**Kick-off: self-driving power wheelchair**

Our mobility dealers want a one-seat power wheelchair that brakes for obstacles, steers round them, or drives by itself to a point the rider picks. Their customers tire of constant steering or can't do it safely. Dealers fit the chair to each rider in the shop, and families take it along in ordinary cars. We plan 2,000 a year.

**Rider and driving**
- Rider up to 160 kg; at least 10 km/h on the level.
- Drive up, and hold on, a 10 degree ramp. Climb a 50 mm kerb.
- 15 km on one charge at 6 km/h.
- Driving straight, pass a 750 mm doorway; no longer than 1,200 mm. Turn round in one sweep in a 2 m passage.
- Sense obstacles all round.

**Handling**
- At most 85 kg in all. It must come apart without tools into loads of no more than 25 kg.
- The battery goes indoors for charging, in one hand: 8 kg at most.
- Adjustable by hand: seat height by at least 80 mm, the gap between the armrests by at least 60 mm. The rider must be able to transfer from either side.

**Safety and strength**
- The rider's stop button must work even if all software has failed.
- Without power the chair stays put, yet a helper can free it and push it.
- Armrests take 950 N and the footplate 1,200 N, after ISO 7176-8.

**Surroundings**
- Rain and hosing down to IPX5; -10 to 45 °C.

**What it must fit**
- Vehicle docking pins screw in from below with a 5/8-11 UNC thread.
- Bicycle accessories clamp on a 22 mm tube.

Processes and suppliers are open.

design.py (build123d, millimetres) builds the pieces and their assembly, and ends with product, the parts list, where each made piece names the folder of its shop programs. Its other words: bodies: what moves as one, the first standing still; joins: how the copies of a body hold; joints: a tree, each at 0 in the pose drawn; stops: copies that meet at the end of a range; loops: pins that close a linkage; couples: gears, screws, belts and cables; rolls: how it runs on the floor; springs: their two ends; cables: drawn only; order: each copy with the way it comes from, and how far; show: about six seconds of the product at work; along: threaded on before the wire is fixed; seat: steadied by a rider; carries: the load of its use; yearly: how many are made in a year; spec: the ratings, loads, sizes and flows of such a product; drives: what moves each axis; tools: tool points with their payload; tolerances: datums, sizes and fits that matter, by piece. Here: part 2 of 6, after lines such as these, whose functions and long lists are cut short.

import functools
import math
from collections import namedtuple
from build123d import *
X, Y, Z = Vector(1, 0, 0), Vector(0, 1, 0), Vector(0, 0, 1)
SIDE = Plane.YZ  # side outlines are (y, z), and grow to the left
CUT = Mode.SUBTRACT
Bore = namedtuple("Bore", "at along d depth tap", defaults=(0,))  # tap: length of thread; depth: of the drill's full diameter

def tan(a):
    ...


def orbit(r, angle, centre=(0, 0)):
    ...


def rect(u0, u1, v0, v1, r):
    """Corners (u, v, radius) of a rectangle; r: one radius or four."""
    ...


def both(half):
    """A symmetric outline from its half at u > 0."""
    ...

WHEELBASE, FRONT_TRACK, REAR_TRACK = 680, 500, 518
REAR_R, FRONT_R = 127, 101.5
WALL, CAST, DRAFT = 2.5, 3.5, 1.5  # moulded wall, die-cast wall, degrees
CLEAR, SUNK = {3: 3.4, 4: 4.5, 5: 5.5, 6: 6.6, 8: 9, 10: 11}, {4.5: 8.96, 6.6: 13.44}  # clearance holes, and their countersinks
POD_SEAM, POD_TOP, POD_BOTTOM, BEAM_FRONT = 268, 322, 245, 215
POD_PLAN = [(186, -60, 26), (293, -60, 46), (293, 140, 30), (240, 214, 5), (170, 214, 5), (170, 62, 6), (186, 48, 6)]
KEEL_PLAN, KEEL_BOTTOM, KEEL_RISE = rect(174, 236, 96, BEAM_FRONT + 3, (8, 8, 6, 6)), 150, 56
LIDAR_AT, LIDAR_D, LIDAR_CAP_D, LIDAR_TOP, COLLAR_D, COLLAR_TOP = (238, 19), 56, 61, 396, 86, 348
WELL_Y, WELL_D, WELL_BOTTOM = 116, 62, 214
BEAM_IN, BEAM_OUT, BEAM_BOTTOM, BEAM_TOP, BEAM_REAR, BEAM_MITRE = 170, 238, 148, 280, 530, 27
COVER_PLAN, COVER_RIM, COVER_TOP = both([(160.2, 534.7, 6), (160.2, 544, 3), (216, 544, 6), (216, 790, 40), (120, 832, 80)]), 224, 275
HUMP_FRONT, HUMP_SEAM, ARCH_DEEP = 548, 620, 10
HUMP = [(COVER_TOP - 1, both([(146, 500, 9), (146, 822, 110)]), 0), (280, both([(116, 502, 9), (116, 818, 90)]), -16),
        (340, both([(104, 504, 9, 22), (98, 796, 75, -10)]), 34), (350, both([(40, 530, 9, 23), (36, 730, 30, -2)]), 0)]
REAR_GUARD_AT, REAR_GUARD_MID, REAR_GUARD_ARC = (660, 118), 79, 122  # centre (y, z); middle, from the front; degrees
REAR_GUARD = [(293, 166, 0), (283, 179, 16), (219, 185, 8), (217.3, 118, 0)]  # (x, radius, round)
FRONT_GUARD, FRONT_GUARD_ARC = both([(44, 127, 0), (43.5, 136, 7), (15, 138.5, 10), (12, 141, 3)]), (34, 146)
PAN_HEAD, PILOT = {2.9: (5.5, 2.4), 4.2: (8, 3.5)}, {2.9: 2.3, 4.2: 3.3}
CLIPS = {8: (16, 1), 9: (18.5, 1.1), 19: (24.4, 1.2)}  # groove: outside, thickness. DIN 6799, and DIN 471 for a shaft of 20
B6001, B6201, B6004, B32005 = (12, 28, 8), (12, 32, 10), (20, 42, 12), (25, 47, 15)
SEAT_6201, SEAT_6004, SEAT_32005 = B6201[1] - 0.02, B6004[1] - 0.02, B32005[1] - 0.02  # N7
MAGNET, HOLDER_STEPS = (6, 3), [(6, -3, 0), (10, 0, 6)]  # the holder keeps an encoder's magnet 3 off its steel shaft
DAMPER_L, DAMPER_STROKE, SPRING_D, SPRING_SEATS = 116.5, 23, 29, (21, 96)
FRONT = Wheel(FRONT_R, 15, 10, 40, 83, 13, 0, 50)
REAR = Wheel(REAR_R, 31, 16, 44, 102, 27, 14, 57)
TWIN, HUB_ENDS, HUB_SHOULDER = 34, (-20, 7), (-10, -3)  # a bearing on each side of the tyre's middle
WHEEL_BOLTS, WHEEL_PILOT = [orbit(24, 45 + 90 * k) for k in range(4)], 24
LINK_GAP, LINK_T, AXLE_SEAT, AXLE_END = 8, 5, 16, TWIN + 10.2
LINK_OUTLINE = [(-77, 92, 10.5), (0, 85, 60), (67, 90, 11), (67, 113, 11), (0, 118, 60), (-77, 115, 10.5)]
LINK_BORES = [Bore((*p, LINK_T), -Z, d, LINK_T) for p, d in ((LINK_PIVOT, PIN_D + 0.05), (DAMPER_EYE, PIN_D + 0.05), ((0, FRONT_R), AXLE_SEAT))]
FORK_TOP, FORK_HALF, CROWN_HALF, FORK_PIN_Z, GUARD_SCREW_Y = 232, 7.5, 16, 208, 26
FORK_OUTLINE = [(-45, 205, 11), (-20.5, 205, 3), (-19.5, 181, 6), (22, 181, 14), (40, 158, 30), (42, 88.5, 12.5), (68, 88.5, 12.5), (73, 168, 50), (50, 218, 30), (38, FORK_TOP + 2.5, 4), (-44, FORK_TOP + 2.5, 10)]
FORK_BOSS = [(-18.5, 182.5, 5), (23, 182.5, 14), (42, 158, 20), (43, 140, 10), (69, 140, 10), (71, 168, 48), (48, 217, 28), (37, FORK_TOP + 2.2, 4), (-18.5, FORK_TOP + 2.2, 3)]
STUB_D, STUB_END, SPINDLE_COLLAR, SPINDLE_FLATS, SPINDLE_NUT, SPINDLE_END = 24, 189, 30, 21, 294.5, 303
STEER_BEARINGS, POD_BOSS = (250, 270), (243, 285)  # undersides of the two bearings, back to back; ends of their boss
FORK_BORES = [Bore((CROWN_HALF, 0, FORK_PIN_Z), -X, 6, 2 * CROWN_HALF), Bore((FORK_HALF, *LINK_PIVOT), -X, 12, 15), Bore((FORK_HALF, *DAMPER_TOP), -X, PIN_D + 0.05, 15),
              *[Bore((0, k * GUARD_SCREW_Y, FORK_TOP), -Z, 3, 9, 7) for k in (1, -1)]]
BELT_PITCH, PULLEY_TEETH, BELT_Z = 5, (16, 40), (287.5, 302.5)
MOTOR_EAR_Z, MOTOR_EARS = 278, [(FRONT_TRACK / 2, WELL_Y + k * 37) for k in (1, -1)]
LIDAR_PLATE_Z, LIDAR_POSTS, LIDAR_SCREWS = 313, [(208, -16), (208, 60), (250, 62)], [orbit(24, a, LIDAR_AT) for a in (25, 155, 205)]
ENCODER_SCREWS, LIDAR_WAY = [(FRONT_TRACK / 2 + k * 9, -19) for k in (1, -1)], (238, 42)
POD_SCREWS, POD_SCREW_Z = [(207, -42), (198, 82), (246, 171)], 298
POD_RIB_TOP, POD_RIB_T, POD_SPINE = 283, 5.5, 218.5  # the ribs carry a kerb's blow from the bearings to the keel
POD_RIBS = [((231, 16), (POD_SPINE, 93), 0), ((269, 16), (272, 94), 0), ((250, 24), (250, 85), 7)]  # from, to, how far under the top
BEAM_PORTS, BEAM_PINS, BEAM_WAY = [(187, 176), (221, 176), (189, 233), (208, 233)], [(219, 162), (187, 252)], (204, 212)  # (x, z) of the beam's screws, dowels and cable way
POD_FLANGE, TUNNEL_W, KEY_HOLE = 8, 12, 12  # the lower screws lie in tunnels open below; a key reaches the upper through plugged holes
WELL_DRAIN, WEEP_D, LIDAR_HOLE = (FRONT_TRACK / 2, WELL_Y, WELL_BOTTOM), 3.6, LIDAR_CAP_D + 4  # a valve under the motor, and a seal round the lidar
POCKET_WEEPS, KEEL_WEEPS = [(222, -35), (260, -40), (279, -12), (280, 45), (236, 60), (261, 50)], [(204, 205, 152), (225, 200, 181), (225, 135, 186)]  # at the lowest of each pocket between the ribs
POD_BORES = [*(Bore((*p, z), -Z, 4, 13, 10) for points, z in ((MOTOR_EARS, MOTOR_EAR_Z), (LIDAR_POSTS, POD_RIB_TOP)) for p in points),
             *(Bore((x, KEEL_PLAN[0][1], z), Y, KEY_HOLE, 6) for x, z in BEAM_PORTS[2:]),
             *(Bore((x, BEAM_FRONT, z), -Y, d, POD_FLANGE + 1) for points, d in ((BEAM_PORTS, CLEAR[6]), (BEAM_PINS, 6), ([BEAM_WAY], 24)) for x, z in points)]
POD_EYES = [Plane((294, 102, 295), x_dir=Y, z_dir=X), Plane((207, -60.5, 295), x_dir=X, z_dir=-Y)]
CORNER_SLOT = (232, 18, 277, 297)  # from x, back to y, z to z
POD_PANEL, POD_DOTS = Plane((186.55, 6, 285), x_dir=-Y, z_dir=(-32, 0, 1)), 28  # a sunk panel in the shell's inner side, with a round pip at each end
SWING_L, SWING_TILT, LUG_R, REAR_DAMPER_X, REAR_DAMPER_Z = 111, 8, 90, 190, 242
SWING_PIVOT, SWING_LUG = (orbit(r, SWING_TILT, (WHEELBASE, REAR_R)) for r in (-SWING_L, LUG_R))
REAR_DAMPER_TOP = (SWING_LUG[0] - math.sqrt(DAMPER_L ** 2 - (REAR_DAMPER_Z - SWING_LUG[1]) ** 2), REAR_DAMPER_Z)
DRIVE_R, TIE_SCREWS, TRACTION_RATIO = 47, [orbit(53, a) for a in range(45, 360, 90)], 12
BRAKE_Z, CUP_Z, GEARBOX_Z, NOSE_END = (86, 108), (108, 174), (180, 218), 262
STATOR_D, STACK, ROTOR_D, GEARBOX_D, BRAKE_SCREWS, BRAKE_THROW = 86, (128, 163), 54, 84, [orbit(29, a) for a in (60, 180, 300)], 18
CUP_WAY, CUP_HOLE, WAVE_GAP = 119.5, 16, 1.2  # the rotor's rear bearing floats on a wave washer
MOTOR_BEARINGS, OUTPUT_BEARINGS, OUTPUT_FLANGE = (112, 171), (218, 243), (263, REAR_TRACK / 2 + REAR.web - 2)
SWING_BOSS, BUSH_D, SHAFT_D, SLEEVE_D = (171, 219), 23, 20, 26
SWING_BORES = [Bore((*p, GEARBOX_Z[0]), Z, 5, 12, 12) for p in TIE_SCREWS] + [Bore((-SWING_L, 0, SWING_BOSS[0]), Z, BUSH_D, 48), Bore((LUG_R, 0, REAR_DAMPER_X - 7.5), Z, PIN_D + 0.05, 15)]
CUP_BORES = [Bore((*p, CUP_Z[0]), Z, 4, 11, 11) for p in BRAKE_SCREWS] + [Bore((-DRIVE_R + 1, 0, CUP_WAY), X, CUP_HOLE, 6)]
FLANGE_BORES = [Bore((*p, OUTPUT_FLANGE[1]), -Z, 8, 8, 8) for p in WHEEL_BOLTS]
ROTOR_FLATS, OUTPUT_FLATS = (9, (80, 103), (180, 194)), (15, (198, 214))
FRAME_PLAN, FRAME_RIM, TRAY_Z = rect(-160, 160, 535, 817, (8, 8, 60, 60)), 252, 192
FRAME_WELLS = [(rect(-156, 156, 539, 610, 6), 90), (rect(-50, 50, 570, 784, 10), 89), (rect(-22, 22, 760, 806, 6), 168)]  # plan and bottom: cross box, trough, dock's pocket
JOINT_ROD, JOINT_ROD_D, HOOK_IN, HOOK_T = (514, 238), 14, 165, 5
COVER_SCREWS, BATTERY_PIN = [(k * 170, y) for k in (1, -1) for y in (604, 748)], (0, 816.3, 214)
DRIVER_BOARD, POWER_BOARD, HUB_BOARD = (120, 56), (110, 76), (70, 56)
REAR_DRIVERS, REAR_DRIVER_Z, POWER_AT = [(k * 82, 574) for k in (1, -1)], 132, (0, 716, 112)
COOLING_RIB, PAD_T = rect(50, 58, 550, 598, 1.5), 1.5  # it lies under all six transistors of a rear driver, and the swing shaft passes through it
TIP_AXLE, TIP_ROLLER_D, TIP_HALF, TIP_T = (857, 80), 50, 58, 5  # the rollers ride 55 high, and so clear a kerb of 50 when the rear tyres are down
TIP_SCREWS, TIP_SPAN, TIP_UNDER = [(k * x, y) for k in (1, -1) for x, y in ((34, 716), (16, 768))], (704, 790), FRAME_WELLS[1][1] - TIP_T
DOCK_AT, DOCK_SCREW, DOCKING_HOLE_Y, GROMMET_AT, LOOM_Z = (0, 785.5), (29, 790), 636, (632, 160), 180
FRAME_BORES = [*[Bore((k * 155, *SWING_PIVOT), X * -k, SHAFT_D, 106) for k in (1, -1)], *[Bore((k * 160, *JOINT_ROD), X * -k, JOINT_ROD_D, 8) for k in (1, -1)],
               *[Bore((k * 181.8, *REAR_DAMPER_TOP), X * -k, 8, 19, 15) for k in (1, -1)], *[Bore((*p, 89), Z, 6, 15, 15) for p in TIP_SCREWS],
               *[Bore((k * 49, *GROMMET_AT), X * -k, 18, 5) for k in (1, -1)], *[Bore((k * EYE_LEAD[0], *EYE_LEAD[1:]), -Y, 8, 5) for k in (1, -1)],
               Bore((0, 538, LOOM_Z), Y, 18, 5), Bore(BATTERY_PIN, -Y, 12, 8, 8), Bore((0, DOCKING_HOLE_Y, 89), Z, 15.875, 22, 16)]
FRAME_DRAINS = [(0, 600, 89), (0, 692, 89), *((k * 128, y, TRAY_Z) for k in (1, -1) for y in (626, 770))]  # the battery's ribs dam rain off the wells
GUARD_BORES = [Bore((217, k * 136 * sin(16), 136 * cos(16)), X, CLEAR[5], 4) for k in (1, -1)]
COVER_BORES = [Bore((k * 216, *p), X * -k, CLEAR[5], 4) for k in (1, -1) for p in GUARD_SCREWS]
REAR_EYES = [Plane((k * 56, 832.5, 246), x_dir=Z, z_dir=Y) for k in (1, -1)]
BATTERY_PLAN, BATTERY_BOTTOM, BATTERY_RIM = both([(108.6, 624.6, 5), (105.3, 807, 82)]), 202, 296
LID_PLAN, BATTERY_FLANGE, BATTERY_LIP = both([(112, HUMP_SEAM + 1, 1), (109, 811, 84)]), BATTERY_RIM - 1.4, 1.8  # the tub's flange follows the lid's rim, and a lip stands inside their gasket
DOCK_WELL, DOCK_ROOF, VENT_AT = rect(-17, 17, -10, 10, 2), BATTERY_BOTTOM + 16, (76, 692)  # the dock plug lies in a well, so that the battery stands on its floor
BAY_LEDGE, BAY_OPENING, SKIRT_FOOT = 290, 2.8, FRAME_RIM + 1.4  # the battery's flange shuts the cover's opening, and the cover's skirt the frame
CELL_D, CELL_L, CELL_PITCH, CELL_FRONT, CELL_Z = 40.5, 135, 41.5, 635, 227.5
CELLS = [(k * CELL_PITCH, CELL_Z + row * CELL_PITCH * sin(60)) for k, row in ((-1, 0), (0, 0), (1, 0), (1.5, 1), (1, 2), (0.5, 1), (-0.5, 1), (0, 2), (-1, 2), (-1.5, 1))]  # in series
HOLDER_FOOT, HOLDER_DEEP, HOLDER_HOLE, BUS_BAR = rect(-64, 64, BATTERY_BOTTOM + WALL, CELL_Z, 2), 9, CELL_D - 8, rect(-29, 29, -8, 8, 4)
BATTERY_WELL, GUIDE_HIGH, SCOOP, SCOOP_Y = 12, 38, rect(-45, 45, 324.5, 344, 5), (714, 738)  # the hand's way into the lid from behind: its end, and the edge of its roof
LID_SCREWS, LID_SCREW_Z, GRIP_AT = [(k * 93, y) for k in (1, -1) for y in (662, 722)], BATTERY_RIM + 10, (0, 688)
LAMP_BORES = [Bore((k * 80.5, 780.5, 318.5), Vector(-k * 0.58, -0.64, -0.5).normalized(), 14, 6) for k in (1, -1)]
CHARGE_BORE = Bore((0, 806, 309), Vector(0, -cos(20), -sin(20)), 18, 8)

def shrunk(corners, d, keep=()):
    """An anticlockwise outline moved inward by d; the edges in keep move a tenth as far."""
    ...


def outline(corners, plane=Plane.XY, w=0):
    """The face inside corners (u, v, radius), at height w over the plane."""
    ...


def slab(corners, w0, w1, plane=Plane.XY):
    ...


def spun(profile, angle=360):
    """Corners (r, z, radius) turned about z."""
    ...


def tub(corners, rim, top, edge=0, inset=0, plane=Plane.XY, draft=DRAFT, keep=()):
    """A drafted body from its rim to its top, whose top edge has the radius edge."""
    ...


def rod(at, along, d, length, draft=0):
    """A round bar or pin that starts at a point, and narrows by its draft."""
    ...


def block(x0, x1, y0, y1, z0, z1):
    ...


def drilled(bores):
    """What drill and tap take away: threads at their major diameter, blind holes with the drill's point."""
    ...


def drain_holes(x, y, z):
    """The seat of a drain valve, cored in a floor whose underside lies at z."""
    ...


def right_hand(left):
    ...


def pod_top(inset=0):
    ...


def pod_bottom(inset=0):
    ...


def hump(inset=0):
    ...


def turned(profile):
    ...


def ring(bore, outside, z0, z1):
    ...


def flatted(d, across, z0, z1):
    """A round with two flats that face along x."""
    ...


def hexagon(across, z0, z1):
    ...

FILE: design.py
def strut(eye, clevis):
    """The place of a damper between two points (y, z)."""
    return Pos(0, *eye) * Rot(math.degrees(math.atan2(eye[0] - clevis[0], clevis[1] - eye[1])), 0, 0)


def bump(pivot, moving, fixed):
    """How far an arm swings until its damper has closed."""
    a, b = math.dist(pivot, moving), math.dist(pivot, fixed)
    return math.degrees(math.acos((a * a + b * b - DAMPER_L ** 2) / (2 * a * b)) - math.acos((a * a + b * b - (DAMPER_L - DAMPER_STROKE) ** 2) / (2 * a * b)))


@functools.cache
def sensor_eyes():
    """An ultrasonic and a time-of-flight eye in one oval bezel, which looks along +z."""
    with BuildPart() as bezel:
        add(slab(rect(-10, 10, -22, 22, 9.8), -10, 1))
        add(slab(rect(-8, 8, -20, 20, 7.8), 0.2, 2), mode=CUT)
        with Locations((0, -10, 0), (0, 10, 0)):
            Cylinder(6.5, 2.4)
    return bezel.part


# Wheels


def barrel_face(w):
    """The rim's outside, drafted from its outer end."""
    return [(w.seat - 2 * w.barrel * tan(0.7), -w.barrel), (w.seat, w.barrel)]


def tyre(w):
    seat = barrel_face(w)
    with BuildPart() as piece:
        add(spun([*seat[::-1], (seat[0][0] + 1, -w.half + 1, 0.8), (w.seat + 8, -w.half, 8), (w.r, -w.half, w.shoulder), (w.r, w.half, w.shoulder), (w.seat + 8, w.half, 8), (w.seat + 1, w.half - 1, 0.8)]))
        notch = slab([(w.r - 2, w.half * 0.25, 0), (w.r + 2, w.half * 0.25, 0), (w.r + 2, w.half + 1, 0), (w.r - w.shoulder * 0.7, w.half + 1, 0), (w.r - 3, w.half * 0.7, 6)], -1.5, 1.5, Plane.XZ)
        with PolarLocations(0, w.blocks):
            add([notch, Rot(0, 0, 180 / w.blocks) * notch.mirror(Plane.XY)], mode=CUT)
    return piece.part


def rim(w, hub):
    """Barrel, web, ribs and the two bosses for the disc; hub: the outline of its middle."""
    face = barrel_face(w)
    inside = [(w.seat - 3.5, w.barrel), (w.seat - 4, w.web + 2, 2), *hub, (face[0][0] - 2.6 - (w.barrel + w.web) * tan(1), w.web - 2, 2), (face[0][0] - 2.6, -w.barrel)]
    with BuildPart() as piece:
        add(spun(face + inside))
        with PolarLocations(0, 6, 30):
            add(tub(rect(hub[0][0] - 1, w.seat - 2.5, -1.8, 1.8, 0), w.web, w.web - w.barrel * 0.6))
        with PolarLocations(w.dish, 2):
            add(rod((0, 0, w.web), Z, 9, w.half - 6 - w.web, 2))
            add(rod((0, 0, w.half - 6), -Z, PILOT[2.9], 8.5), mode=CUT)
    return piece.part


def disc_back(w):
    """All that lies behind the middle of a disc's wall."""
    top = w.half + 3
    return spun([(0, 0), (w.seat - 3, 0), (w.seat - 3, w.barrel + 1.8), (w.dish + 3.7, top - 1.3, 4), (w.dish - 4.3, top - 5.8, 3), (0, top - 5.8)])


def disc_well(top, grow=0):
    """The slot that a disc's screw lies in."""
    return tub(rect(-3.3 - grow, 3.3 + grow, -6.5 - grow, 6.5 + grow, 3 + grow), top + 1, top - 7 - grow * 4 / 3, draft=2)


def disc(w):
    top, edge = w.half + 3, w.seat - 1.5
    with BuildPart() as piece:
        add(spun([(0, top - 7), (w.dish - 4, top - 7, 3), (w.dish + 4, top - WALL, 3), (edge - 2.5, w.barrel + 0.9), (edge - 2.5, w.barrel + 0.2), (edge, w.barrel + 0.2), (edge - 0.05, w.barrel + 3, 1),
                  (w.dish + 3.3, top, 5), (w.dish - 4.7, top - 4.5, 3), (0, top - 4.5)]))
        add([Pos(k * w.dish, 0) * disc_well(top, 1.5) & disc_back(w) for k in (1, -1)])
        with PolarLocations(w.dish, 2):
            add([disc_well(top), rod((0, 0, top - 10), Z, 3.2, 4)], mode=CUT)
    return piece.part


def make_front_tyre():
    return tyre(FRONT)


def make_rear_tyre():
    return tyre(REAR)


def make_front_disc():
    return disc(FRONT)


def make_rear_disc():
    return disc(REAR)


@functools.cache
def front_rim_casting():
    (z0, z1), (s0, s1), r = HUB_ENDS, HUB_SHOULDER, B6201[1] / 2
    return rim(FRONT, [(r + 4, 2), (r + 3.9, z1), (r - 0.5, z1), (r - 0.8, s1 + 0.5), (r - 2, s1 + 0.5), (r - 2, s0 - 0.5), (r - 0.8, s0 - 0.5), (r - 0.5, z0), (r + 3.6, z0), (r + 4, -2, 2)])


def bearing_seat(d, mouth, floor):
    """A bored seat with its lead-in."""
    way = math.copysign(1, mouth - floor)
    return spun([(0, floor), (d / 2, floor), (d / 2, mouth - way * 0.5), (d / 2 + 1.5, mouth + way), (0, mouth + way)])


def make_front_rim():
    with BuildPart() as piece:
        add(front_rim_casting())
        add([bearing_seat(SEAT_6201, mouth, floor) for mouth, floor in zip(HUB_ENDS, HUB_SHOULDER)], mode=CUT)
    return piece.part


@functools.cache
def rear_rim_casting():
    web, r = REAR.web, WHEEL_PILOT / 2
    with BuildPart() as piece:
        add(rim(REAR, [(36, web + 2), (35, web + 2.5), (r - 0.4, web + 2.5), (r - 0.6, web - 2)]))
        with Locations(*WHEEL_BOLTS):
            add(rod((0, 0, web - 3), Z, CLEAR[8], 8, -2), mode=CUT)
    return piece.part


def make_rear_rim():
    with BuildPart() as piece:
        add(rear_rim_casting())
        add(bearing_seat(WHEEL_PILOT, REAR.web - 2, REAR.web + 5), mode=CUT)
    return piece.part


# Steered corner


@functools.cache
def fork_forging():
    with BuildPart() as piece:
        for corners, half in ((FORK_OUTLINE, FORK_HALF), (FORK_BOSS, CROWN_HALF)):
            add([tub(corners, 0, k * half, 2.5, 0, SIDE, draft=4) for k in (1, -1)])
    return piece.part


def make_fork():
    with BuildPart() as piece:
        add(fork_forging())
        add([block(-20, 20, -60, 60, FORK_TOP, FORK_TOP + 5), bearing_seat(STUB_D, FORK_TOP, STUB_END - 1)], mode=CUT)
        add(drilled(FORK_BORES), mode=CUT)
    return piece.part


def make_link_plate():
    with BuildPart() as piece:
        with BuildSketch():
            add(outline(LINK_OUTLINE))
        extrude(amount=LINK_T)
        add(drilled(LINK_BORES), mode=CUT)
    return piece.part


def shaft(steps, chamfer=0.5):
    """The outline (r, z) of a stepped shaft from (diameter, from, to) rows, with a lead-in at each end."""
    points = [(d / 2, z) for d, *ends in steps for z in ends]
    (r0, z0), (r1, z1) = points[0], points[-1]
    return [(r0 - chamfer, z0), (r0, z0 + chamfer), *points[1:-1], (r1, z1 - chamfer), (r1 - chamfer, z1)]


def solid_shaft(steps):
    points = shaft(steps)
    return turned([(0, points[0][1]), *points, (0, points[-1][1])])


def double_ended(steps):
    """Rows for both halves of a shaft from those of the half at z > 0."""
    return [(d, -b, -a) for d, a, b in steps[:0:-1]] + [(steps[0][0], -steps[0][2], steps[0][2])] + steps[1:]


def clip_end(d, groove, at, end):
    """Rows for a clip's groove, 0.1 past what it holds, and the land behind it."""
    far = at + 0.15 + CLIPS[groove][1]
    return [(groove, at + 0.1, far), (d, far, end)]


def axle_steps():
    hub0, hub1 = (TWIN + z for z in HUB_ENDS)
    return double_ended([(22, 0, LINK_GAP), (AXLE_SEAT + 0.04, LINK_GAP, hub0), (B6201[0], hub0, hub1 + 0.1), *clip_end(B6201[0], 9, hub1, AXLE_END)])


def make_front_axle():
    return solid_shaft(axle_steps())


def spindle_steps():
    shoulder = SPINDLE_NUT - 3
    return [(STUB_D + 0.04, STUB_END, FORK_TOP), (SPINDLE_COLLAR, FORK_TOP, STEER_BEARINGS[0]), (B32005[0], STEER_BEARINGS[0], shoulder), (14, shoulder, SPINDLE_NUT), (16, SPINDLE_NUT, SPINDLE_END)]


def make_steering_spindle():
    with BuildPart() as piece:
        add(solid_shaft(spindle_steps()))
        add(flats(SPINDLE_FLATS, POD_BOSS[1] + 0.5, SPINDLE_NUT - 3), mode=CUT)
        add([rod((-15, 0, FORK_PIN_Z), X, 6, 30), holder_seat(SPINDLE_END, -Z)], mode=CUT)
    return piece.part


def holder_seat(z, way):
    return rod((0, 0, z), way, MAGNET[0] + 0.1, MAGNET[1])


def make_magnet_holder():
    with BuildPart() as piece:
        add(solid_shaft(HOLDER_STEPS))
        add(holder_seat(HOLDER_STEPS[-1][2], -Z), mode=CUT)
    return piece.part


def arch(profile, angles, centre):
    """A profile (x, radius, round) swept about an axle along x, between two angles taken from the front."""
    place = Location(Plane((0, *centre), x_dir=-Y, z_dir=-X)) * Rot(0, 0, angles[0])
    return place * spun([(r, -x, k) for x, r, k in profile], angles[1] - angles[0])


def guard_section(profile, inset):
    """A mudguard's open profile, moved inward."""
    return shrunk(profile, inset, keep=(len(profile) - 1,))


def make_front_mudguard():
    with BuildPart() as piece:
        add(arch(FRONT_GUARD + guard_section(FRONT_GUARD, WALL)[::-1], FRONT_GUARD_ARC, (0, FRONT_R)))
        with Locations((0, GUARD_SCREW_Y), (0, -GUARD_SCREW_Y)):
            add(rod((0, 0, FORK_TOP), Z, 10.5, 6.3, -2))
            add([rod((0, 0, FORK_TOP + WALL), Z, 6.5, 12, -2), rod((0, 0, FORK_TOP - 1), Z, 3.2, 5)], mode=CUT)
        add(rod((0, 0, FORK_TOP), Z, SPINDLE_COLLAR + 2, 15, -1), mode=CUT)
    return piece.part


def pod_screw_wells(inset=0):
    """The wells from below that the shell's screws stand in."""
    return [rod((*p, POD_BOTTOM - 6), Z, 11.5 + 2 * inset, POD_SCREW_Z - 3 - POD_BOTTOM + 6 + inset, 1.2) for p in POD_SCREWS]


def pod_tunnels(inset=0):
    """The lower screws' tunnels, from below."""
    half = TUNNEL_W / 2 + 0.8 + inset
    return [tub(rect(x - half, x + half, 130, BEAM_FRONT - POD_FLANGE + 0.6 + 1.6 * inset, 2), KEEL_BOTTOM - 4, z + TUNNEL_W / 2 + 1 + inset, draft=1.15) for x, z in BEAM_PORTS[:2]]


def rib(a, b, thick, foot, top, plane=Plane.XY, draft=1):
    """A drafted rib from one point to another."""
    turn = math.degrees(math.atan2(b[1] - a[1], b[0] - a[0]))
    return plane.location * Pos(*a) * Rot(0, 0, turn) * tub(rect(0, math.dist(a, b), -thick / 2, thick / 2, 0), foot, top, draft=draft)


def weep_holes(grow=0):
    return [rod(p, Z, WEEP_D + grow, 10, -2) for p in [*((*p, POD_BOTTOM - 4) for p in POCKET_WEEPS), *KEEL_WEEPS]]


@functools.cache
def pod_base_casting():
    (z0, z1), r, shoulder = POD_BOSS, B32005[1] / 2, (STEER_BEARINGS[0] + B32005[2], STEER_BEARINGS[1])
    floor, walls = POD_BOTTOM + CAST / 2, pod_bottom(CAST * 0.6).fuse(slab(shrunk(POD_PLAN, CAST + 0.3), POD_SEAM - 1, POD_RIB_TOP + 1))
    with BuildPart() as piece:
        add(pod_bottom())
        add(pod_bottom(CAST), mode=CUT)
        add([well & block(0, 400, -99, 300, floor + 1, 400) for well in pod_screw_wells(3)] + [tunnel & walls for tunnel in pod_tunnels(CAST)])
        add([rod((*p, floor), Z, 10, z - floor, 1.5) for points, z in ((MOTOR_EARS, MOTOR_EAR_Z), (LIDAR_POSTS, POD_RIB_TOP)) for p in points])
        drum = Pos(FRONT_TRACK / 2, WELL_Y) * spun([(25.9, 170), (34.4, 170), (33, MOTOR_EAR_Z - 1), (28.9, MOTOR_EAR_Z - 1)]) & tub(rect(POD_SPINE + 11.5, 300, 0, 200, 0), 160, 300, draft=0.6)
        spine = rib((POD_SPINE, WELL_Y - 28), (POD_SPINE, BEAM_FRONT - 0.5), POD_RIB_T + 1.6, BEAM_PORTS[1][1], POD_RIB_TOP, draft=0.55) - block(0, 300, BEAM_FRONT - 12, 300, POD_SEAM - 1, 300)
        ties = [rib((POD_SPINE, WELL_Y + k * 25), (POD_SPINE + 15, WELL_Y + k * 25), POD_RIB_T, 185, MOTOR_EAR_Z - 1.5, draft=0.55) & walls for k in (1, -1)]
        ties += [rib(p, (p[0], WELL_Y + 31 * math.copysign(1, p[1] - WELL_Y)), 9, floor + 0.5, MOTOR_EAR_Z - 1.5) for p in MOTOR_EARS]
        add([drum & walls, spine & walls, *ties, *(rib(a, b, POD_RIB_T + 1, floor, POD_RIB_TOP - under) & walls for a, b, under in POD_RIBS)])
        add([Pos(FRONT_TRACK / 2, 0) * Rot(0, 0, a) * tub(rect(r + 2, 70, -2, 2, 0), floor - 1, POD_SEAM - 2) & walls for a in (0, 165, 270, 315)])
        with Locations((FRONT_TRACK / 2, 0)):
            add(spun([(0, z0 - 0.5), (r + 4, z0 - 0.5), (r + 5.5, floor), (r + 4.5, z1), (0, z1)]))
            add(spun([(0, z0 - 1), (r - 0.3, z0 - 1), (r - 0.8, shoulder[0] - 0.5), (r - 2.5, shoulder[0] - 0.5), (r - 2.5, shoulder[1] + 0.5), (r - 0.8, shoulder[1] + 0.5), (r - 0.4, z1 + 1), (0, z1 + 1)]), mode=CUT)
        add(pod_screw_wells() + pod_tunnels() + [rod((*p, POD_SCREW_Z - 4), Z, 5, 5, 3) for p in POD_SCREWS], mode=CUT)
        add(drain_holes(*WELL_DRAIN) + weep_holes(), mode=CUT)
    return piece.part


def make_left_pod_base():
    with BuildPart() as piece:
        add(pod_base_casting())
        with Locations((FRONT_TRACK / 2, 0)):
            add([bearing_seat(SEAT_32005, POD_BOSS[0] - 0.5, STEER_BEARINGS[0] + B32005[2]), bearing_seat(SEAT_32005, POD_BOSS[1], STEER_BEARINGS[1])], mode=CUT)
        add(block(150, 260, BEAM_FRONT, BEAM_FRONT + 9, 100, 300), mode=CUT)
        add(drilled(POD_BORES), mode=CUT)
    return piece.part


def make_right_pod_base():
    return right_hand(make_left_pod_base())


def pod_windows(reach=0):
    """What the mould's side cores take out of the shell: the side oval; the front oval and the corner slot."""
    ovals = [slab(rect(-10.1, 10.1, -22.1, 22.1, 9.9), -14, 5 + reach, plane) for plane in POD_EYES]
    x, y, z0, z1 = CORNER_SLOT
    return ovals + [tub(rect(x - 1.3, 303, z0 - 1.3, z1 + 1.3, (2, 0, 0, 2)), 130, -y, 0, 0, Plane.XZ, 0.5)]


def pod_panel(reach=2):
    """What a side core sinks into the shell's inner side."""
    return Solid.extrude(outline(rect(-36, 36, -10, 10, 4), POD_PANEL, -0.6), X * -reach).cut(*(POD_PANEL.location * rod((k * POD_DOTS, 0, -1), Z, 8, 0.9, 15) for k in (1, -1)))


@functools.cache
def make_left_pod_shell():
    with BuildPart() as piece:
        add(pod_top())
        add(pod_top(WALL), mode=CUT)
        add([rod((*p, POD_SCREW_Z), Z, 7.6, 30, -1) & pod_top(WALL * 0.6) for p in POD_SCREWS])
        add([rod((*p, POD_SCREW_Z - 1), Z, PILOT[4.2], 30, 0.5) & pod_top(WALL * 0.8) for p in POD_SCREWS], mode=CUT)
        add([rod((*LIDAR_AT, COLLAR_TOP - 5), Z, LIDAR_HOLE, 9), *pod_windows(), pod_panel()], mode=CUT)
    return piece.part


def make_right_pod_shell():
    return right_hand(make_left_pod_shell())


def make_lidar_seal():
    """It lines the shell's hole, is squeezed by the lidar's foot, and sheds the rain outward. z = 0 is the top of the collar."""
    r, hole = LIDAR_CAP_D / 2 - 0.3, LIDAR_HOLE / 2 - 0.03
    return turned([(r + 0.8, -WALL - 0.5), (hole, -WALL - 0.5), (hole, 0), (hole + 2, 0), (hole + 2, 0.6), (r, 1), (r, -1.5)])


def make_lidar_plate():
    with BuildPart() as piece:
        with BuildSketch():
            add(outline([(202, -24, 5), (268, -26, 5), (272, 20, 10), (258, 69, 6), (202, 67, 5)]))
            for points, d in ((LIDAR_POSTS, CLEAR[4]), (LIDAR_SCREWS + ENCODER_SCREWS, CLEAR[3]), ([LIDAR_WAY], 12)):
                with Locations(*points):
                    Circle(d / 2, mode=CUT)
        extrude(amount=3)
    return piece.part

def lidar_holes():
    return [(x - LIDAR_AT[0], k * (y - LIDAR_AT[1])) for x, y in LIDAR_SCREWS[:2] for k in (1, -1)]


def lidar():
    foot = LIDAR_PLATE_Z + 3
    with BuildPart() as piece:
        add(spun([(0, foot), (LIDAR_CAP_D / 2, foot), (LIDAR_CAP_D / 2, COLLAR_TOP + 1), (22, COLLAR_TOP + 1), (22, LIDAR_TOP - 8), (LIDAR_CAP_D / 2, LIDAR_TOP - 8), (LIDAR_CAP_D / 2, LIDAR_TOP, 3), (0, LIDAR_TOP)]))
        with PolarLocations(0, 4, 45):
            add(ring(LIDAR_D + 0.1, LIDAR_CAP_D - 1, COLLAR_TOP + 1, LIDAR_TOP - 8) & block(0, 40, -4.5, 4.5, COLLAR_TOP, LIDAR_TOP))  # struts carry the cap
        add([rod((*p, foot), Z, 3, 7) for p in lidar_holes()], mode=CUT)
    return piece.part


def steering_encoder():
    """Its chip looks down on the spindle's magnet."""
    top = SPINDLE_END + HOLDER_STEPS[-1][2]
    with BuildPart() as piece:
        add(slab(rect(-13, 13, -23, 9, 3), top - 1, LIDAR_PLATE_Z))
        add([rod((0, 0, top - 2), Z, 13, 2.8), *(rod((x - FRONT_TRACK / 2, y, top - 2), Z, 3, 8) for x, y in ENCODER_SCREWS)], mode=CUT)
    return piece.part


def corner_sensor():
    """A time-of-flight sensor behind a curved pane; its face is sunk between two lips."""
    x, y, z0, z1 = CORNER_SLOT
    with BuildPart() as piece:
        add(slab(shrunk(POD_PLAN, 1.2), z0 + 0.05, z1 - 0.05))
        add(slab(POD_PLAN, z0 + 2, z1 - 2).cut(slab(shrunk(POD_PLAN, 4.5), z0, z1)), mode=CUT)
        add(rod((*orbit(34, -45, (247, -14)), (z0 + z1) / 2), Vector(1, -1, 0), 14, 10))
        add(slab(shrunk(POD_PLAN, 7), z0, z1), mode=CUT)
        add(block(x + 2, 300, -70, y - 0.5, z0, z1), mode=Mode.INTERSECT)
    return piece.part


def pulley_r(teeth):
    """Over the teeth of an HTD 5M pulley."""
    return teeth * BELT_PITCH / 2 / math.pi - 0.57


def pulley(teeth, bore, hub, end, both_flanges=False):
    r, z0, z1 = pulley_r(teeth), BELT_Z[0] - 0.3, BELT_Z[1] + 0.3
    with BuildPart() as piece:
        add(spun([(0, end), (hub, end), (hub, z0 - 1), (r + 2.5, z0 - 1), (r + 2.5, z0), (r, z0), (r, z1), (0, z1)]))
        with PolarLocations(r - 0.4, teeth):
            add(rod((0, 0, z0), Z, 3.1, z1 - z0), mode=CUT)
        if both_flanges:
            add(rod((0, 0, z1), Z, 2 * r + 5, 1))
        add(bore, mode=CUT)
    return piece.part


def spindle_pulley():
    """The nut is sunk in it."""
    d, end = B32005[0] + 0.04, POD_BOSS[1]
    return pulley(PULLEY_TEETH[1], [rod((0, 0, end), Z, d, 1), flatted(d, SPINDLE_FLATS + 0.06, end, SPINDLE_NUT - 2.5), rod((0, 0, end), Z, 16.5, 20), rod((0, 0, SPINDLE_NUT), Z, 38, 20)], 16, end)


def motor_pulley():
    return pulley(PULLEY_TEETH[0], [flatted(10.04, 8.04, MOTOR_EAR_Z, BELT_Z[1] + 2)], 9, MOTOR_EAR_Z + 6, True)


def steering_belt():
    with BuildPart() as piece:
        with BuildSketch(Plane.XY.offset(BELT_Z[0])):
            for grow, mode in ((1.7, Mode.ADD), (0.02, CUT)):
                small, large = (pulley_r(n) + grow for n in PULLEY_TEETH)
                a = math.degrees(math.asin((large - small) / WELL_Y))
                p, q = orbit(large, a), orbit(small, a, (0, WELL_Y))
                edges = [Edge.make_line(p, q), Edge.make_three_point_arc(q, (0, WELL_Y + small), (-q[0], q[1])), Edge.make_line((-q[0], q[1]), (-p[0], p[1])), Edge.make_three_point_arc((-p[0], p[1]), (0, -large), p)]
                add(Face(Wire(edges)), mode=mode)
        extrude(amount=BELT_Z[1] - BELT_Z[0], dir=Z)
    return piece.part


def steering_motor():
    with BuildPart() as piece:
        add(spun([(0, WELL_BOTTOM + 6), (25, WELL_BOTTOM + 6, 3), (25, 250), (24, 250), (24, MOTOR_EAR_Z), (0, MOTOR_EAR_Z)]))
        add(slab(both([(6, -43, 5), (25, -8, 12), (25, 8, 12), (6, 43, 5)]), MOTOR_EAR_Z, MOTOR_EAR_Z + 4))
        add([slab(rect(-2.25, 2.25, y - WELL_Y - 3.5, y - WELL_Y + 3.5, 2), MOTOR_EAR_Z, MOTOR_EAR_Z + 4) for _, y in MOTOR_EARS] + [rod((0, 0, 262), Z, 12.1, 24)], mode=CUT)
    return piece.part


def steering_motor_shaft():
    with BuildPart() as piece:
        add([rod((0, 0, 262.1), Z, 12, MOTOR_EAR_Z + 6 - 262.1), flatted(10, 8, MOTOR_EAR_Z + 6, BELT_Z[1] + 1)])
    return piece.part


def standoff():
    with BuildPart() as piece:
        add([hexagon(7, POD_RIB_TOP, LIDAR_PLATE_Z), rod((0, 0, POD_RIB_TOP - 7), Z, 4, 7)])
        add(rod((0, 0, LIDAR_PLATE_Z - 9), Z, 4, 9), mode=CUT)
    return piece.part


# Traction unit


def ears(z0, z1, d=13, draft=1):
    """Lugs for the four screws that tie cup, gearbox and swing arm."""
    return [Rot(0, 0, math.degrees(math.atan2(y, x))) * tub(rect(DRIVE_R - 3, 53 + d / 2, -d / 2, d / 2, (0, d / 2 - 0.3, d / 2 - 0.3, 0)), z0, z1, draft=draft) for x, y in TIE_SCREWS]


def swing_channel(inset=0):
    return tub([(-SWING_L, -15, 0), (-25, -33, 0), (-25, 33, 0), (-SWING_L, 15, 0)], GEARBOX_Z[0], GEARBOX_Z[1] - 1, 5, inset)


def swing_pocket(inset=4):
    """The channel's hollow, drafted clear of the gearbox's wall and the pivot's boss."""
    return swing_channel(inset).cut(*(rod((x, 0, GEARBOX_Z[0] - 2), Z, d + 2 * inset - 8, 45, -1) for x, d in ((0, 2 * DRIVE_R - 1), (-SWING_L, 36.2))))


@functools.cache
def swing_arm_casting():
    (z0, z1), r, seat = GEARBOX_Z, GEARBOX_D / 2, B6004[1] / 2
    shoulder = OUTPUT_BEARINGS[0] + B6004[2] + 0.5, OUTPUT_BEARINGS[1] - 0.5
    with BuildPart() as piece:
        add([swing_channel(), tub(rect(-SWING_L - 18.5, -SWING_L, -16, 16, 1), z0, z0 + 3)])  # with a pad for the gate
        add(spun([(0, z0), (DRIVE_R, z0), (DRIVE_R, z0 + 2.5), (DRIVE_R - 1, z1 + 4, 4), (seat + 5, z1 + 4, 3), (seat + 4, NOSE_END), (0, NOSE_END)]))
        add(ears(z0, z0 + 12))
        add(tub([(40, -19, 0), (LUG_R - 24, -9.5, 0), (LUG_R, -9, 0), (LUG_R, 9, 0), (LUG_R - 24, 9.5, 0), (40, 19, 0)], REAR_DAMPER_X - 7.5, REAR_DAMPER_X - 0.5))
        add(tub(rect(40, LUG_R, -3, 3, 0), REAR_DAMPER_X - 1, REAR_DAMPER_X + 7))
        add(rod((LUG_R, 0, REAR_DAMPER_X - 7.5), Z, 21, 15, 1.5))
        with Locations((-SWING_L, 0)):
            add(spun([(0, SWING_BOSS[0]), (17.7, SWING_BOSS[0]), (18, z0), (17.2, SWING_BOSS[1]), (0, SWING_BOSS[1])]))
            add(spun([(0, 170), (11.2, 170), (10.6, 195), (11.2, 220), (0, 220)]), mode=CUT)
        add([swing_pocket(), rod((LUG_R, 0, REAR_DAMPER_X + 8), -Z, 9, 16, 1.5), *(rod((*p, z0 + 12.5), -Z, 4, 13, 1) for p in TIE_SCREWS)], mode=CUT)
        add(spun([(0, z0 - 1), (r - 0.3, z0 - 1), (r - 0.8, z1), (seat - 0.3, z1), (seat - 0.6, shoulder[0] - 1), (seat - 2.4, shoulder[0] - 1), (seat - 2.6, sum(shoulder) / 2),
                  (seat - 2.4, shoulder[1] + 1), (seat - 0.7, shoulder[1] + 1), (seat - 0.3, NOSE_END + 1), (0, NOSE_END + 1)]), mode=CUT)
    return piece.part


def make_swing_arm():
    with BuildPart() as piece:
        add(swing_arm_casting())
        add([bearing_seat(GEARBOX_D, GEARBOX_Z[0], GEARBOX_Z[1] - 2), bearing_seat(SEAT_6004, GEARBOX_Z[1], OUTPUT_BEARINGS[0] + B6004[2]), bearing_seat(SEAT_6004, NOSE_END, OUTPUT_BEARINGS[1])], mode=CUT)
        add(drilled(SWING_BORES), mode=CUT)
    return piece.part


@functools.cache
def motor_cup_casting():
    (z0, z1), r, seat, top, floor = CUP_Z, STATOR_D / 2, B6001[1] / 2, MOTOR_BEARINGS[0] + B6001[2], MOTOR_BEARINGS[0] - WAVE_GAP
    with BuildPart() as piece:
        add(spun([(10, z0), (DRIVE_R - 1.2, z0, 3), (DRIVE_R, z1), (r - 0.3, z1), (r - 1.4, z0 + 3.5, 2), (seat + 4, z0 + 3.5, 1), (seat + 3.7, top), (seat - 0.3, top), (seat - 0.6, floor + 0.5), (10.1, floor + 0.5)]))
        add(ears(z1, z1 - 6))
        add([rod((*p, z0 + 2), Z, 10, 9, 2) for p in BRAKE_SCREWS])
        add([rod((*p, z1 - 7), Z, CLEAR[5], 8, -1.5) for p in TIE_SCREWS], mode=CUT)
    return piece.part


def make_motor_cup():
    with BuildPart() as piece:
        add(motor_cup_casting())
        add([bearing_seat(STATOR_D, CUP_Z[1], STACK[0]), bearing_seat(B6001[1], MOTOR_BEARINGS[0] + B6001[2], MOTOR_BEARINGS[0] - WAVE_GAP)], mode=CUT)
        add(drilled(CUP_BORES), mode=CUT)
    return piece.part


def rotor_shaft_steps():
    (_, brake, sun), inner = ROTOR_FLATS, MOTOR_BEARINGS[0] + B6001[2]
    return [(11.8, brake[0], brake[1] + 1), (B6001[0], brake[1] + 1, inner), (16.04, inner, MOTOR_BEARINGS[1]), (B6001[0], MOTOR_BEARINGS[1], sun[1])]


def flats(across, z0, z1):
    return [block(a, a + 8, -15, 15, z0, z1) for a in (across / 2, -across / 2 - 8)]


def make_rotor_shaft():
    across, brake, sun = ROTOR_FLATS
    with BuildPart() as piece:
        add(solid_shaft(rotor_shaft_steps()))
        add([*flats(across, *brake), *flats(across, *sun), holder_seat(brake[0], Z)], mode=CUT)
    return piece.part


def output_shaft_steps():
    groove, (z0, z1) = OUTPUT_BEARINGS[0] - 0.1, OUTPUT_FLANGE
    return [(B6004[0], OUTPUT_FLATS[1][0], groove - 1.25), (19, groove - 1.25, groove), (B6004[0], groove, OUTPUT_BEARINGS[1] + B6004[2]), (25, OUTPUT_BEARINGS[1] + B6004[2], z0), (64, z0, z1), (WHEEL_PILOT - 0.06, z1, z1 + 4)]


def make_output_shaft():
    with BuildPart() as piece:
        add(solid_shaft(output_shaft_steps()))
        add(flats(OUTPUT_FLATS[0], *OUTPUT_FLATS[1]) + drilled(FLANGE_BORES), mode=CUT)
    return piece.part


def stator():
    (z0, z1), r, bore = STACK, STATOR_D / 2 - 0.03, ROTOR_D / 2 + 0.4
    with BuildPart() as piece:
        add(spun([(bore, z0), (bore + 2, z0), (bore + 2, z0 - 6, 2), (r - 3, z0 - 6, 2), (r - 3, z0), (r, z0), (r, z1), (r - 3, z1), (r - 3, z1 + 6, 2), (bore + 2, z1 + 6, 2), (bore + 2, z1), (bore, z1)]))
        with PolarLocations(0, 12):
            add([block(bore + 1, r - 2, -1, 1, a, a + 7) for a in (z0 - 7, z1)], mode=CUT)
    return piece.part


def reducer_case():
    """Ring gear with its flange, and the seat of the rotor's front bearing."""
    z0, z1, seat = CUP_Z[1], GEARBOX_Z[0], MOTOR_BEARINGS[1]
    with BuildPart() as piece:
        add(spun([(14, seat), (STATOR_D / 2 - 0.03, seat), (STATOR_D / 2 - 0.03, z0), (DRIVE_R, z0), (DRIVE_R, z1), (GEARBOX_D / 2 - 0.03, z1), (GEARBOX_D / 2 - 0.03, GEARBOX_Z[1] - 2.5),
                  (33, GEARBOX_Z[1] - 2.5), (33, z1 + 2), (11.5, z1 + 2), (11.5, seat + B6001[2]), (14, seat + B6001[2])]))
        add(ears(z0, z1, draft=0))
        add([rod((*p, z0 - 1), Z, CLEAR[5], 8) for p in TIE_SCREWS], mode=CUT)
    return piece.part


def reducer_sun():
    across, _, (z0, z1) = ROTOR_FLATS
    with BuildPart() as piece:
        add(rod((0, 0, z0), Z, 22, z1 + 2 - z0))
        add(flatted(12.02, across + 0.1, z0, z1 + 0.5), mode=CUT)
    return piece.part


def reducer_carrier():
    across, (z0, z1) = OUTPUT_FLATS
    with BuildPart() as piece:
        add(spun([(0, z0 - 1.5), (11.5, z0 - 1.5), (11.5, GEARBOX_Z[0] + 3), (32.5, GEARBOX_Z[0] + 3), (32.5, z1), (0, z1)]))
        add(flatted(B6004[0] + 0.02, across + 0.1, z0 - 0.5, z1), mode=CUT)
    return piece.part


def brake_body():
    z0, z1 = BRAKE_Z
    with BuildPart() as piece:
        add(spun([(8, z0 - 8), (15, z0 - 8), (15, z0), (37, z0, 2), (37, z1), (8, z1), (8, z1 - 3), (23, z1 - 3), (23, z1 - 10), (8, z1 - 10)]))
        add(rod((24, 0, z0 - 4), Z, 5, 5))
        add([rod((*p, z0 - 1), Z, d, h) for p in BRAKE_SCREWS for d, h in ((8, 15), (CLEAR[4], 30))], mode=CUT)
    return piece.part


def brake_disc():
    z = BRAKE_Z[1] - 9.9
    with BuildPart() as piece:
        add([rod((0, 0, z), Z, 45, 4.9), rod((0, 0, z - 8), Z, 15.8, 9)])
        add(flatted(11.82, ROTOR_FLATS[0] + 0.1, 80, 110), mode=CUT)
    return piece.part


def brake_lever():
    """Its cam lifts the armature when it is pushed down, and rests in a detent. It can't go up toward the frame; the right one is turned over."""
    z = BRAKE_Z[0] - 4
    with BuildPart() as piece:
        add([rod((0, 0, z), Z, 42, 4), slab(both([(14, 8, 0), (15, 30, 8), (6, 48, 20), (6, 110, 0)]), z, z + 4).rotate(Axis.Z, -90), slab(rect(100, 128, -9, 9, 6), z - 4, z + 8)])
        add([rod((0, 0, z), Z, 30.1, 4), spun(rect(21.45, 26.55, z, z + 4, 0), BRAKE_THROW)], mode=CUT)
        add([rod((*orbit(24, a), z), Z, 5.02, 4) for a in (0, BRAKE_THROW)], mode=CUT)
    return piece.part


def wheel_encoder():
    z, chip = BRAKE_Z[0] - 8, ROTOR_FLATS[1][0] - HOLDER_STEPS[-1][2] - 1
    return turned([(0, chip - 6), (18, chip - 6, 2), (18, z + 3.9), (15.05, z + 3.9), (15.05, z), (8, z), (8, chip), (0, chip)])


def wave_washer():
    """It is drawn 0.2 into the bearing that it presses."""
    r, t, high = B6001[1] / 2 - 0.25, 0.3, WAVE_GAP + 0.2
    with BuildPart() as piece:
        with BuildSketch(Plane.XZ):
            with BuildLine():
                for z in (0, t):
                    ThreePointArc((-r - 0.1, high - t + z), (0, z), (r + 0.1, high - t + z))
                for x in (-r - 0.1, r + 0.1):
                    Line((x, high - t), (x, high))
            make_face()
        extrude(amount=r + 1, both=True)
        add(ring(23, 2 * r, -1, 3), mode=Mode.INTERSECT)
    return piece.part


def cable_seal(hole, wall, leads):
    """A slit rubber plug, which its hole squeezes round each lead (x, y, diameter). z = 0 is the middle of its wall."""
    r, h = hole / 2, wall / 2
    with BuildPart() as piece:
        add(spun([(0, -h - 1.5), (r - 0.3, -h - 1.5), (r + 0.8, -h - 0.2), (r + 0.5, -h), (r + 0.5, h), (r + 2, h), (r + 2, h + 2, 1), (0, h + 2)]))
        add([rod((x, y, -h - 2), Z, d + 0.1, wall + 5) for x, y, d in leads], mode=CUT)
    return piece.part


def swing_shaft_steps():
    return double_ended([(SHAFT_D - 0.04, 0, SWING_BOSS[1] + 0.1), *clip_end(SHAFT_D - 0.04, 19, SWING_BOSS[1], SWING_BOSS[1] + 4.5)])


def make_swing_shaft():
    return solid_shaft(swing_shaft_steps())


def make_joint_rod():
    return solid_shaft([(JOINT_ROD_D + 0.03, -BEAM_IN + 0.5, BEAM_IN - 0.5)])


# Rear chassis


def board_holes(size, centre=(0, 0), along_y=False):
    a, b = (size[0] / 2 - 4, size[1] / 2 - 4)[::-1 if along_y else 1]
    return [(centre[0] + i * a, centre[1] + j * b) for i in (-1, 1) for j in (-1, 1)]


def posts(points, floor, top, d=7):
    """Cast posts that stand on a floor."""
    return [rod((*p, top), Z * math.copysign(1, floor - top), d, abs(top - floor), -1.2) for p in points]


def post_bores(points, top, d=3, way=-1):
    return [Bore((*p, top), Z * way, d, 2 * d + 4, 2 * d + 1.5) for p in points]


def frame_posts():
    return [([p for c in REAR_DRIVERS for p in board_holes(DRIVER_BOARD, c)], 92, REAR_DRIVER_Z), (board_holes(POWER_BOARD, POWER_AT, True), 91, POWER_AT[2])]


def frame_bores():
    return FRAME_BORES + [b for points, _, top in frame_posts() for b in post_bores(points, top)] + [Bore((k * DOCK_SCREW[0], DOCK_SCREW[1], TRAY_Z + CAST), -Z, 4, 9.5, 9.5) for k in (1, -1)]


@functools.cache
def frame_tub(inset=0):
    wells = [tub(plan, TRAY_Z + 12 + 2 * k, bottom, 6, inset, draft=1) for k, (plan, bottom) in enumerate(FRAME_WELLS)]
    return tub(FRAME_PLAN, FRAME_RIM, TRAY_Z, 5, inset, draft=1).fuse(*wells)


def damper_pilots(reach=1):
    return [rod((k * 159, *REAR_DAMPER_TOP), X * k, 5.6, 23 + reach, -1) for k in (1, -1)]


def guide_pin():
    """Four of these, each two crossed ribs, run up the battery's screw wells: they lead it onto the dock, and take its braking loads."""
    r = BATTERY_WELL / 2 - 0.3
    cone = spun([(0, 0), (r, 0), (r - GUIDE_HIGH * tan(0.8), GUIDE_HIGH), (2.5, GUIDE_HIGH + 7), (0, GUIDE_HIGH + 7)])
    return cone & rib((-9, 0), (9, 0), 4.6, -1, GUIDE_HIGH + 9).fuse(rib((0, -9), (0, 9), 4.6, -1, GUIDE_HIGH + 9))


def guide_cores():
    return [rod((*p, TRAY_Z - 1), Z, 8, 8, 2) for p in LID_SCREWS]


@functools.cache
def rear_frame_casting():
    (y, z), rim, floor = SWING_PIVOT, FRAME_RIM, TRAY_Z + CAST / 2
    with BuildPart() as piece:
        add([frame_tub(), *(tub(rect(*sorted((k * 152, k * 160)), JOINT_ROD[0] - 13, 545, 2), rim, JOINT_ROD[1] - 14, draft=1) for k in (1, -1))])
        add(frame_tub(CAST), mode=CUT)
        for points, bottom, top in frame_posts():
            add(posts(points, bottom, top))
        add(posts(TIP_SCREWS, 91, 104, 12) + posts([(0, DOCKING_HOLE_Y)], 91, 119, 24) + posts([(k * DOCK_SCREW[0], DOCK_SCREW[1]) for k in (1, -1)], floor, TRAY_Z - 6, 9))
        add(rod((0, DOCKING_HOLE_Y, 88), Z, 12.5, 25, 1.5), mode=CUT)
        add([rod((*p, floor), Z, 14.5, BATTERY_BOTTOM - floor, 1) for p in LID_SCREWS] + [Pos(*p, BATTERY_BOTTOM - 1) * guide_pin() for p in LID_SCREWS])
        add(tub(rect(-11, 11, BATTERY_PIN[1] - 7.2, BATTERY_PIN[1] - 1.5, 1), floor, BATTERY_PIN[2] + 10, draft=0.7))
        for k in (1, -1):
            side = [tub(rect(146, 152.5, y - 17, y + 17, 2), 92, z + 17, draft=1), tub(rect(157.5, 182, REAR_DAMPER_TOP[0] - 7.5, REAR_DAMPER_TOP[0] + 7.5, 2), rim, REAR_DAMPER_Z - 8, draft=1),
                    *[tub(rect(157.5, 177, c - 7, c + 7, (0, 6, 6, 0)), rim, rim - 4) for _, c in COVER_SCREWS[:2]],
                    tub(rect(157.7, 174.5, COVER_SCREWS[0][1], COVER_SCREWS[1][1], 0), rim, rim - 4), tub(rect(138, 157.5, REAR_DAMPER_TOP[0] - 2.8, REAR_DAMPER_TOP[0] + 2.8, 1), floor, rim - 2, draft=0.7),
                    tub(COOLING_RIB, 91.5, REAR_DRIVER_Z - PAD_T, draft=0.7), tub([(62, 613, 1.5), (157.3, 613, 0), (157.3, 617, 0), (66, 617, 1), (66, 770, 1.5), (62, 770, 1.5)], floor, BATTERY_BOTTOM)]
            add([s if k > 0 else s.mirror(Plane.YZ) for s in side])
        add([rod((*p, rim - 5), Z, 4.6, 6, -1.5) for p in COVER_SCREWS] + [rod((*p, 105), -Z, 4.6, 12, 2) for p in TIP_SCREWS] + damper_pilots(), mode=CUT)
        add([hole for p in FRAME_DRAINS for hole in drain_holes(*p)] + guide_cores(), mode=CUT)
    return piece.part


def make_rear_frame():
    with BuildPart() as piece:
        add(rear_frame_casting())
        add(drilled(frame_bores()), mode=CUT)
    return piece.part


def hump_room(inset):
    """The hump's inside, and a neck that joins it to the room under the deck."""
    return [hump(inset), *[slab(shrunk(HUMP[0][1], inset - 0.3), COVER_TOP - 9, COVER_TOP - 1.9)] * bool(inset)]


@functools.cache
def cover_form(inset=0):
    behind = tub(rect(-200, 200, HUMP_FRONT + (ARCH_DEEP + inset - 0.5) * bool(inset), 900, 0), 260, 400, draft=0.6)
    return tub(COVER_PLAN, COVER_RIM, COVER_TOP, 8, inset).fuse(*(part & behind for part in hump_room(inset)))


def arch_recess():
    """What a side core takes out of the hump's front."""
    y = HUMP_FRONT + ARCH_DEEP
    mouth = both([(125, COVER_TOP - 1.3, 0), (125, 277.8, 0), (113.5, 284, 12), (102.5, 352, 36), (40, 367, 60)])
    return tub(mouth, 70 - y, -y, plane=Plane.XZ, draft=1)


def battery_recess(inset=0):
    """The hump's rear half, which the battery fills."""
    return tub(rect(-200, 200, HUMP_SEAM + 0.4 - inset, 900, 0), BAY_LEDGE - inset, 400, draft=-0.6)


def cover_sill():
    """Where the cover's front stands on the frame."""
    return tub(rect(-165.3, 165.3, 520, 548.3, 0), COVER_RIM - 1, SKIRT_FOOT, draft=4)


def cover_skirt():
    """A wall from the deck down onto the frame's gasket; in front the cover's own wall takes its place."""
    outer, inner = (tub(shrunk(FRAME_PLAN, inset), SKIRT_FOOT - (draft > 0), BAY_LEDGE, draft=draft) for inset, draft in ((0.9, -0.55), (2.6, 0.55)))
    return outer.cut(inner, block(-200, 200, 500, 541, 200, 400)) & cover_form(WALL * 0.3)


def rear_windows(reach=0):
    return [slab(rect(-10.1, 10.1, -22.1, 22.1, 9.9), -12, 5 + reach, plane) for plane in REAR_EYES]


@functools.cache
def rear_cover_moulding():
    """The deck over the rear frame, with the hump's front half: an arch, closed by a wall set back in it, and by another before the battery. Its seam with the battery runs straight across"""
    with BuildPart() as piece:
        add(cover_form())
        add([cover_form(WALL).cut(battery_recess(WALL)), arch_recess(), cover_sill()], mode=CUT)
        add([cover_skirt(), *posts(COVER_SCREWS, COVER_TOP - 1.5, FRAME_RIM, 7.6)])
        add([battery_recess(), slab(shrunk(LID_PLAN, BAY_OPENING), BAY_LEDGE - 4, BAY_LEDGE + 1)], mode=CUT)
        add([rod((*p, FRAME_RIM - 1), Z, PILOT[4.2], COVER_TOP - 2 - FRAME_RIM + 1, 0.5) for p in COVER_SCREWS] + rear_windows(), mode=CUT)
    return piece.part


def make_rear_cover():
    with BuildPart() as piece:
        add(rear_cover_moulding())
        add(drilled(COVER_BORES), mode=CUT)
    return piece.part


def rear_guard_moulding():
    """Built upright about its own centre, so that one moulding serves both sides."""
    return arch(REAR_GUARD + guard_section(REAR_GUARD, WALL)[::-1], (90 - REAR_GUARD_ARC / 2, 90 + REAR_GUARD_ARC / 2), (0, 0))


def make_rear_mudguard():
    with BuildPart() as piece:
        add(rear_guard_moulding())
        add(drilled(GUARD_BORES), mode=CUT)
    return piece.part


def channel(half, t, radius, depth, y0, y1, top):
    """A length of bent sheet along y: its web lies under top, its flanges hang down to depth."""
    outer = [(-half, top - depth, 0), (-half, top, radius + t), (half, top, radius + t), (half, top - depth, 0)]
    inner = [(half - t, top - depth, 0), (half - t, top - t, radius), (t - half, top - t, radius), (t - half, top - depth, 0)]
    return slab(outer + inner, -y0, -y1, Plane.XZ)


def make_anti_tip_bar():
    """It lies under the frame's trough, between the two legs."""
    with BuildPart() as piece:
        with BuildSketch():
            add(outline(rect(TIP_T - TIP_HALF, TIP_HALF - TIP_T, *TIP_SPAN, 2)))
            with Locations(*TIP_SCREWS):
                Circle(CLEAR[6] / 2, mode=CUT)
        extrude(amount=TIP_T, dir=Z)
    return piece.part


def tip_bores():
    return [Bore((*TIP_AXLE, TIP_T), -Z, 8, TIP_T)]


def make_anti_tip_leg():
    (y, z), (front, rear), low = TIP_AXLE, TIP_SPAN, TIP_UNDER
    with BuildPart() as piece:
        with BuildSketch():
            add(outline([(front, low, 2), (rear + 6, low, 40), (y + 13, z - 17, 13), (y + 13, z + 11, 13), (rear - 10, low + 33, 60), (front, low + 14, 4)]))
        extrude(amount=TIP_T, dir=Z)
        add(drilled(tip_bores()), mode=CUT)
    return piece.part


def tip_roller():
    return turned([(5.05, 0.1), (TIP_ROLLER_D / 2, 0.1, 4), (TIP_ROLLER_D / 2, 15.9, 4), (5.05, 15.9)])


# Battery


def battery_wells(inset=0):
    return [rod((*p, BATTERY_BOTTOM - 3), Z, BATTERY_WELL + 2 * inset, LID_SCREW_Z - WALL - BATTERY_BOTTOM + 3 + inset, 0.8) for p in LID_SCREWS]


def battery_form(inset=0):
    return tub(BATTERY_PLAN, BATTERY_FLANGE, BATTERY_BOTTOM, 5, inset, draft=1)


def dock_well(inset=0):
    return Pos(*DOCK_AT) * tub(shrunk(DOCK_WELL, -inset), BATTERY_BOTTOM - 1, DOCK_ROOF + inset, draft=1)


def latch_bore():
    return Bore((0, 805.6, BATTERY_PIN[2]), -Y, 12, 4)


def cradle_ribs():
    """They key the two cradles in the tub: before, behind and beside them."""
    x, rear, floor = HOLDER_FOOT[1][0], CELL_FRONT + CELL_L, BATTERY_BOTTOM + 1
    plans = [rect(x - 11, x - 9, a, b, 0) for a, b in ((CELL_FRONT - 12, CELL_FRONT), (rear, rear + 9))] + [rect(x, 110, y - 1, y + 1, 0) for y in (CELL_FRONT + 1, rear - 1)]
    return [tub(plan, floor, floor + 13, draft=1) for plan in plans]


@functools.cache
def battery_tub_moulding():
    with BuildPart() as piece:
        add([battery_form(), slab(LID_PLAN, BATTERY_FLANGE - WALL, BATTERY_FLANGE), slab(shrunk(BATTERY_PLAN, WALL - BATTERY_LIP), BATTERY_FLANGE, BATTERY_FLANGE + 3)])
        add([battery_form(WALL), slab(shrunk(BATTERY_PLAN, WALL - 0.3), BATTERY_FLANGE, BATTERY_FLANGE + 4)], mode=CUT)
        add([well & block(-200, 200, 600, 900, BATTERY_BOTTOM + 1.5, 400) for well in [*battery_wells(2.2), dock_well(WALL)]])
        add([(rib if k > 0 else rib.mirror(Plane.YZ)) & battery_form(WALL / 2) for rib in cradle_ribs() for k in (1, -1)])
        add(battery_wells() + [rod((*p, LID_SCREW_Z - 4), Z, 4.6, 5) for p in LID_SCREWS], mode=CUT)
        add([dock_well(), Pos(*DOCK_AT) * slab(rect(-14.05, 14.05, -6.05, 6.05, 2), DOCK_ROOF - 1, DOCK_ROOF + 4), rod((*VENT_AT, BATTERY_BOTTOM - 1), Z, 6, 5)], mode=CUT)
    return piece.part


def make_battery_tub():
    with BuildPart() as piece:
        add(battery_tub_moulding())
        add(drilled([latch_bore()]), mode=CUT)
    return piece.part


def lid_form(inset=0):
    return hump(inset) & tub(rect(-200, 200, HUMP_SEAM + 1, 900, 0), BATTERY_RIM, 400, 0, inset, draft=1)


def grip_plan(grow=0):
    return rect(GRIP_AT[0] - 20 - grow, GRIP_AT[0] + 20 + grow, GRIP_AT[1] - 10 - grow, GRIP_AT[1] + 10 + grow, 5 + grow)


def scoop():
    """What a side core takes out of the lid."""
    end, edge = SCOOP_Y
    mouth = [(x, z + 30 * (z > SCOOP[0][1]), r) for x, z, r in shrunk(SCOOP, 0.2)]
    return tub(SCOOP, -830, -end, plane=Plane.XZ, draft=0.6).fuse(tub(mouth, -830, -edge, plane=Plane.XZ, draft=0.6))

@functools.cache
def battery_lid_moulding():
    (x, low, _), top = SCOOP[1], CELLS[4][1] + CELL_D / 2 + 2.3
    with BuildPart() as piece:
        add(lid_form())
        add(lid_form(WALL), mode=CUT)
        add([rod((*p, LID_SCREW_Z - 0.3), Z, 7.2, 70, -0.5) & hump(WALL * 0.6) for p in LID_SCREWS])
        inside = [tub(rect(-x - 2.5, x + 2.5, SCOOP_Y[0] - 3, 840, 3), 370, low - 2, draft=0.6), *(tub(rect(u - 1.3, u + 1.3, HUMP_SEAM + 2.5, CELL_FRONT + 8, 0), 370, top, draft=0.6) for u in (-CELL_PITCH, CELL_PITCH))]
        add([part & hump(WALL * 0.6) for part in inside])
        add([rod((*p, LID_SCREW_Z - 1), Z, PILOT[4.2], 50, 0.5) & hump(WALL * 0.8) for p in LID_SCREWS] + [slab(grip_plan(0.05), 340, 370), scoop()], mode=CUT)
    return piece.part


def make_battery_lid():
    with BuildPart() as piece:
        add(battery_lid_moulding())
        add(drilled([*LAMP_BORES, CHARGE_BORE]), mode=CUT)
    return piece.part


def gasket(plan, outer, inner, thickness):
    with BuildPart() as piece:
        with BuildSketch():
            add(outline(shrunk(plan, outer)))
            add(outline(shrunk(plan, inner)), mode=CUT)
        extrude(amount=thickness, dir=Z)
    return piece.part
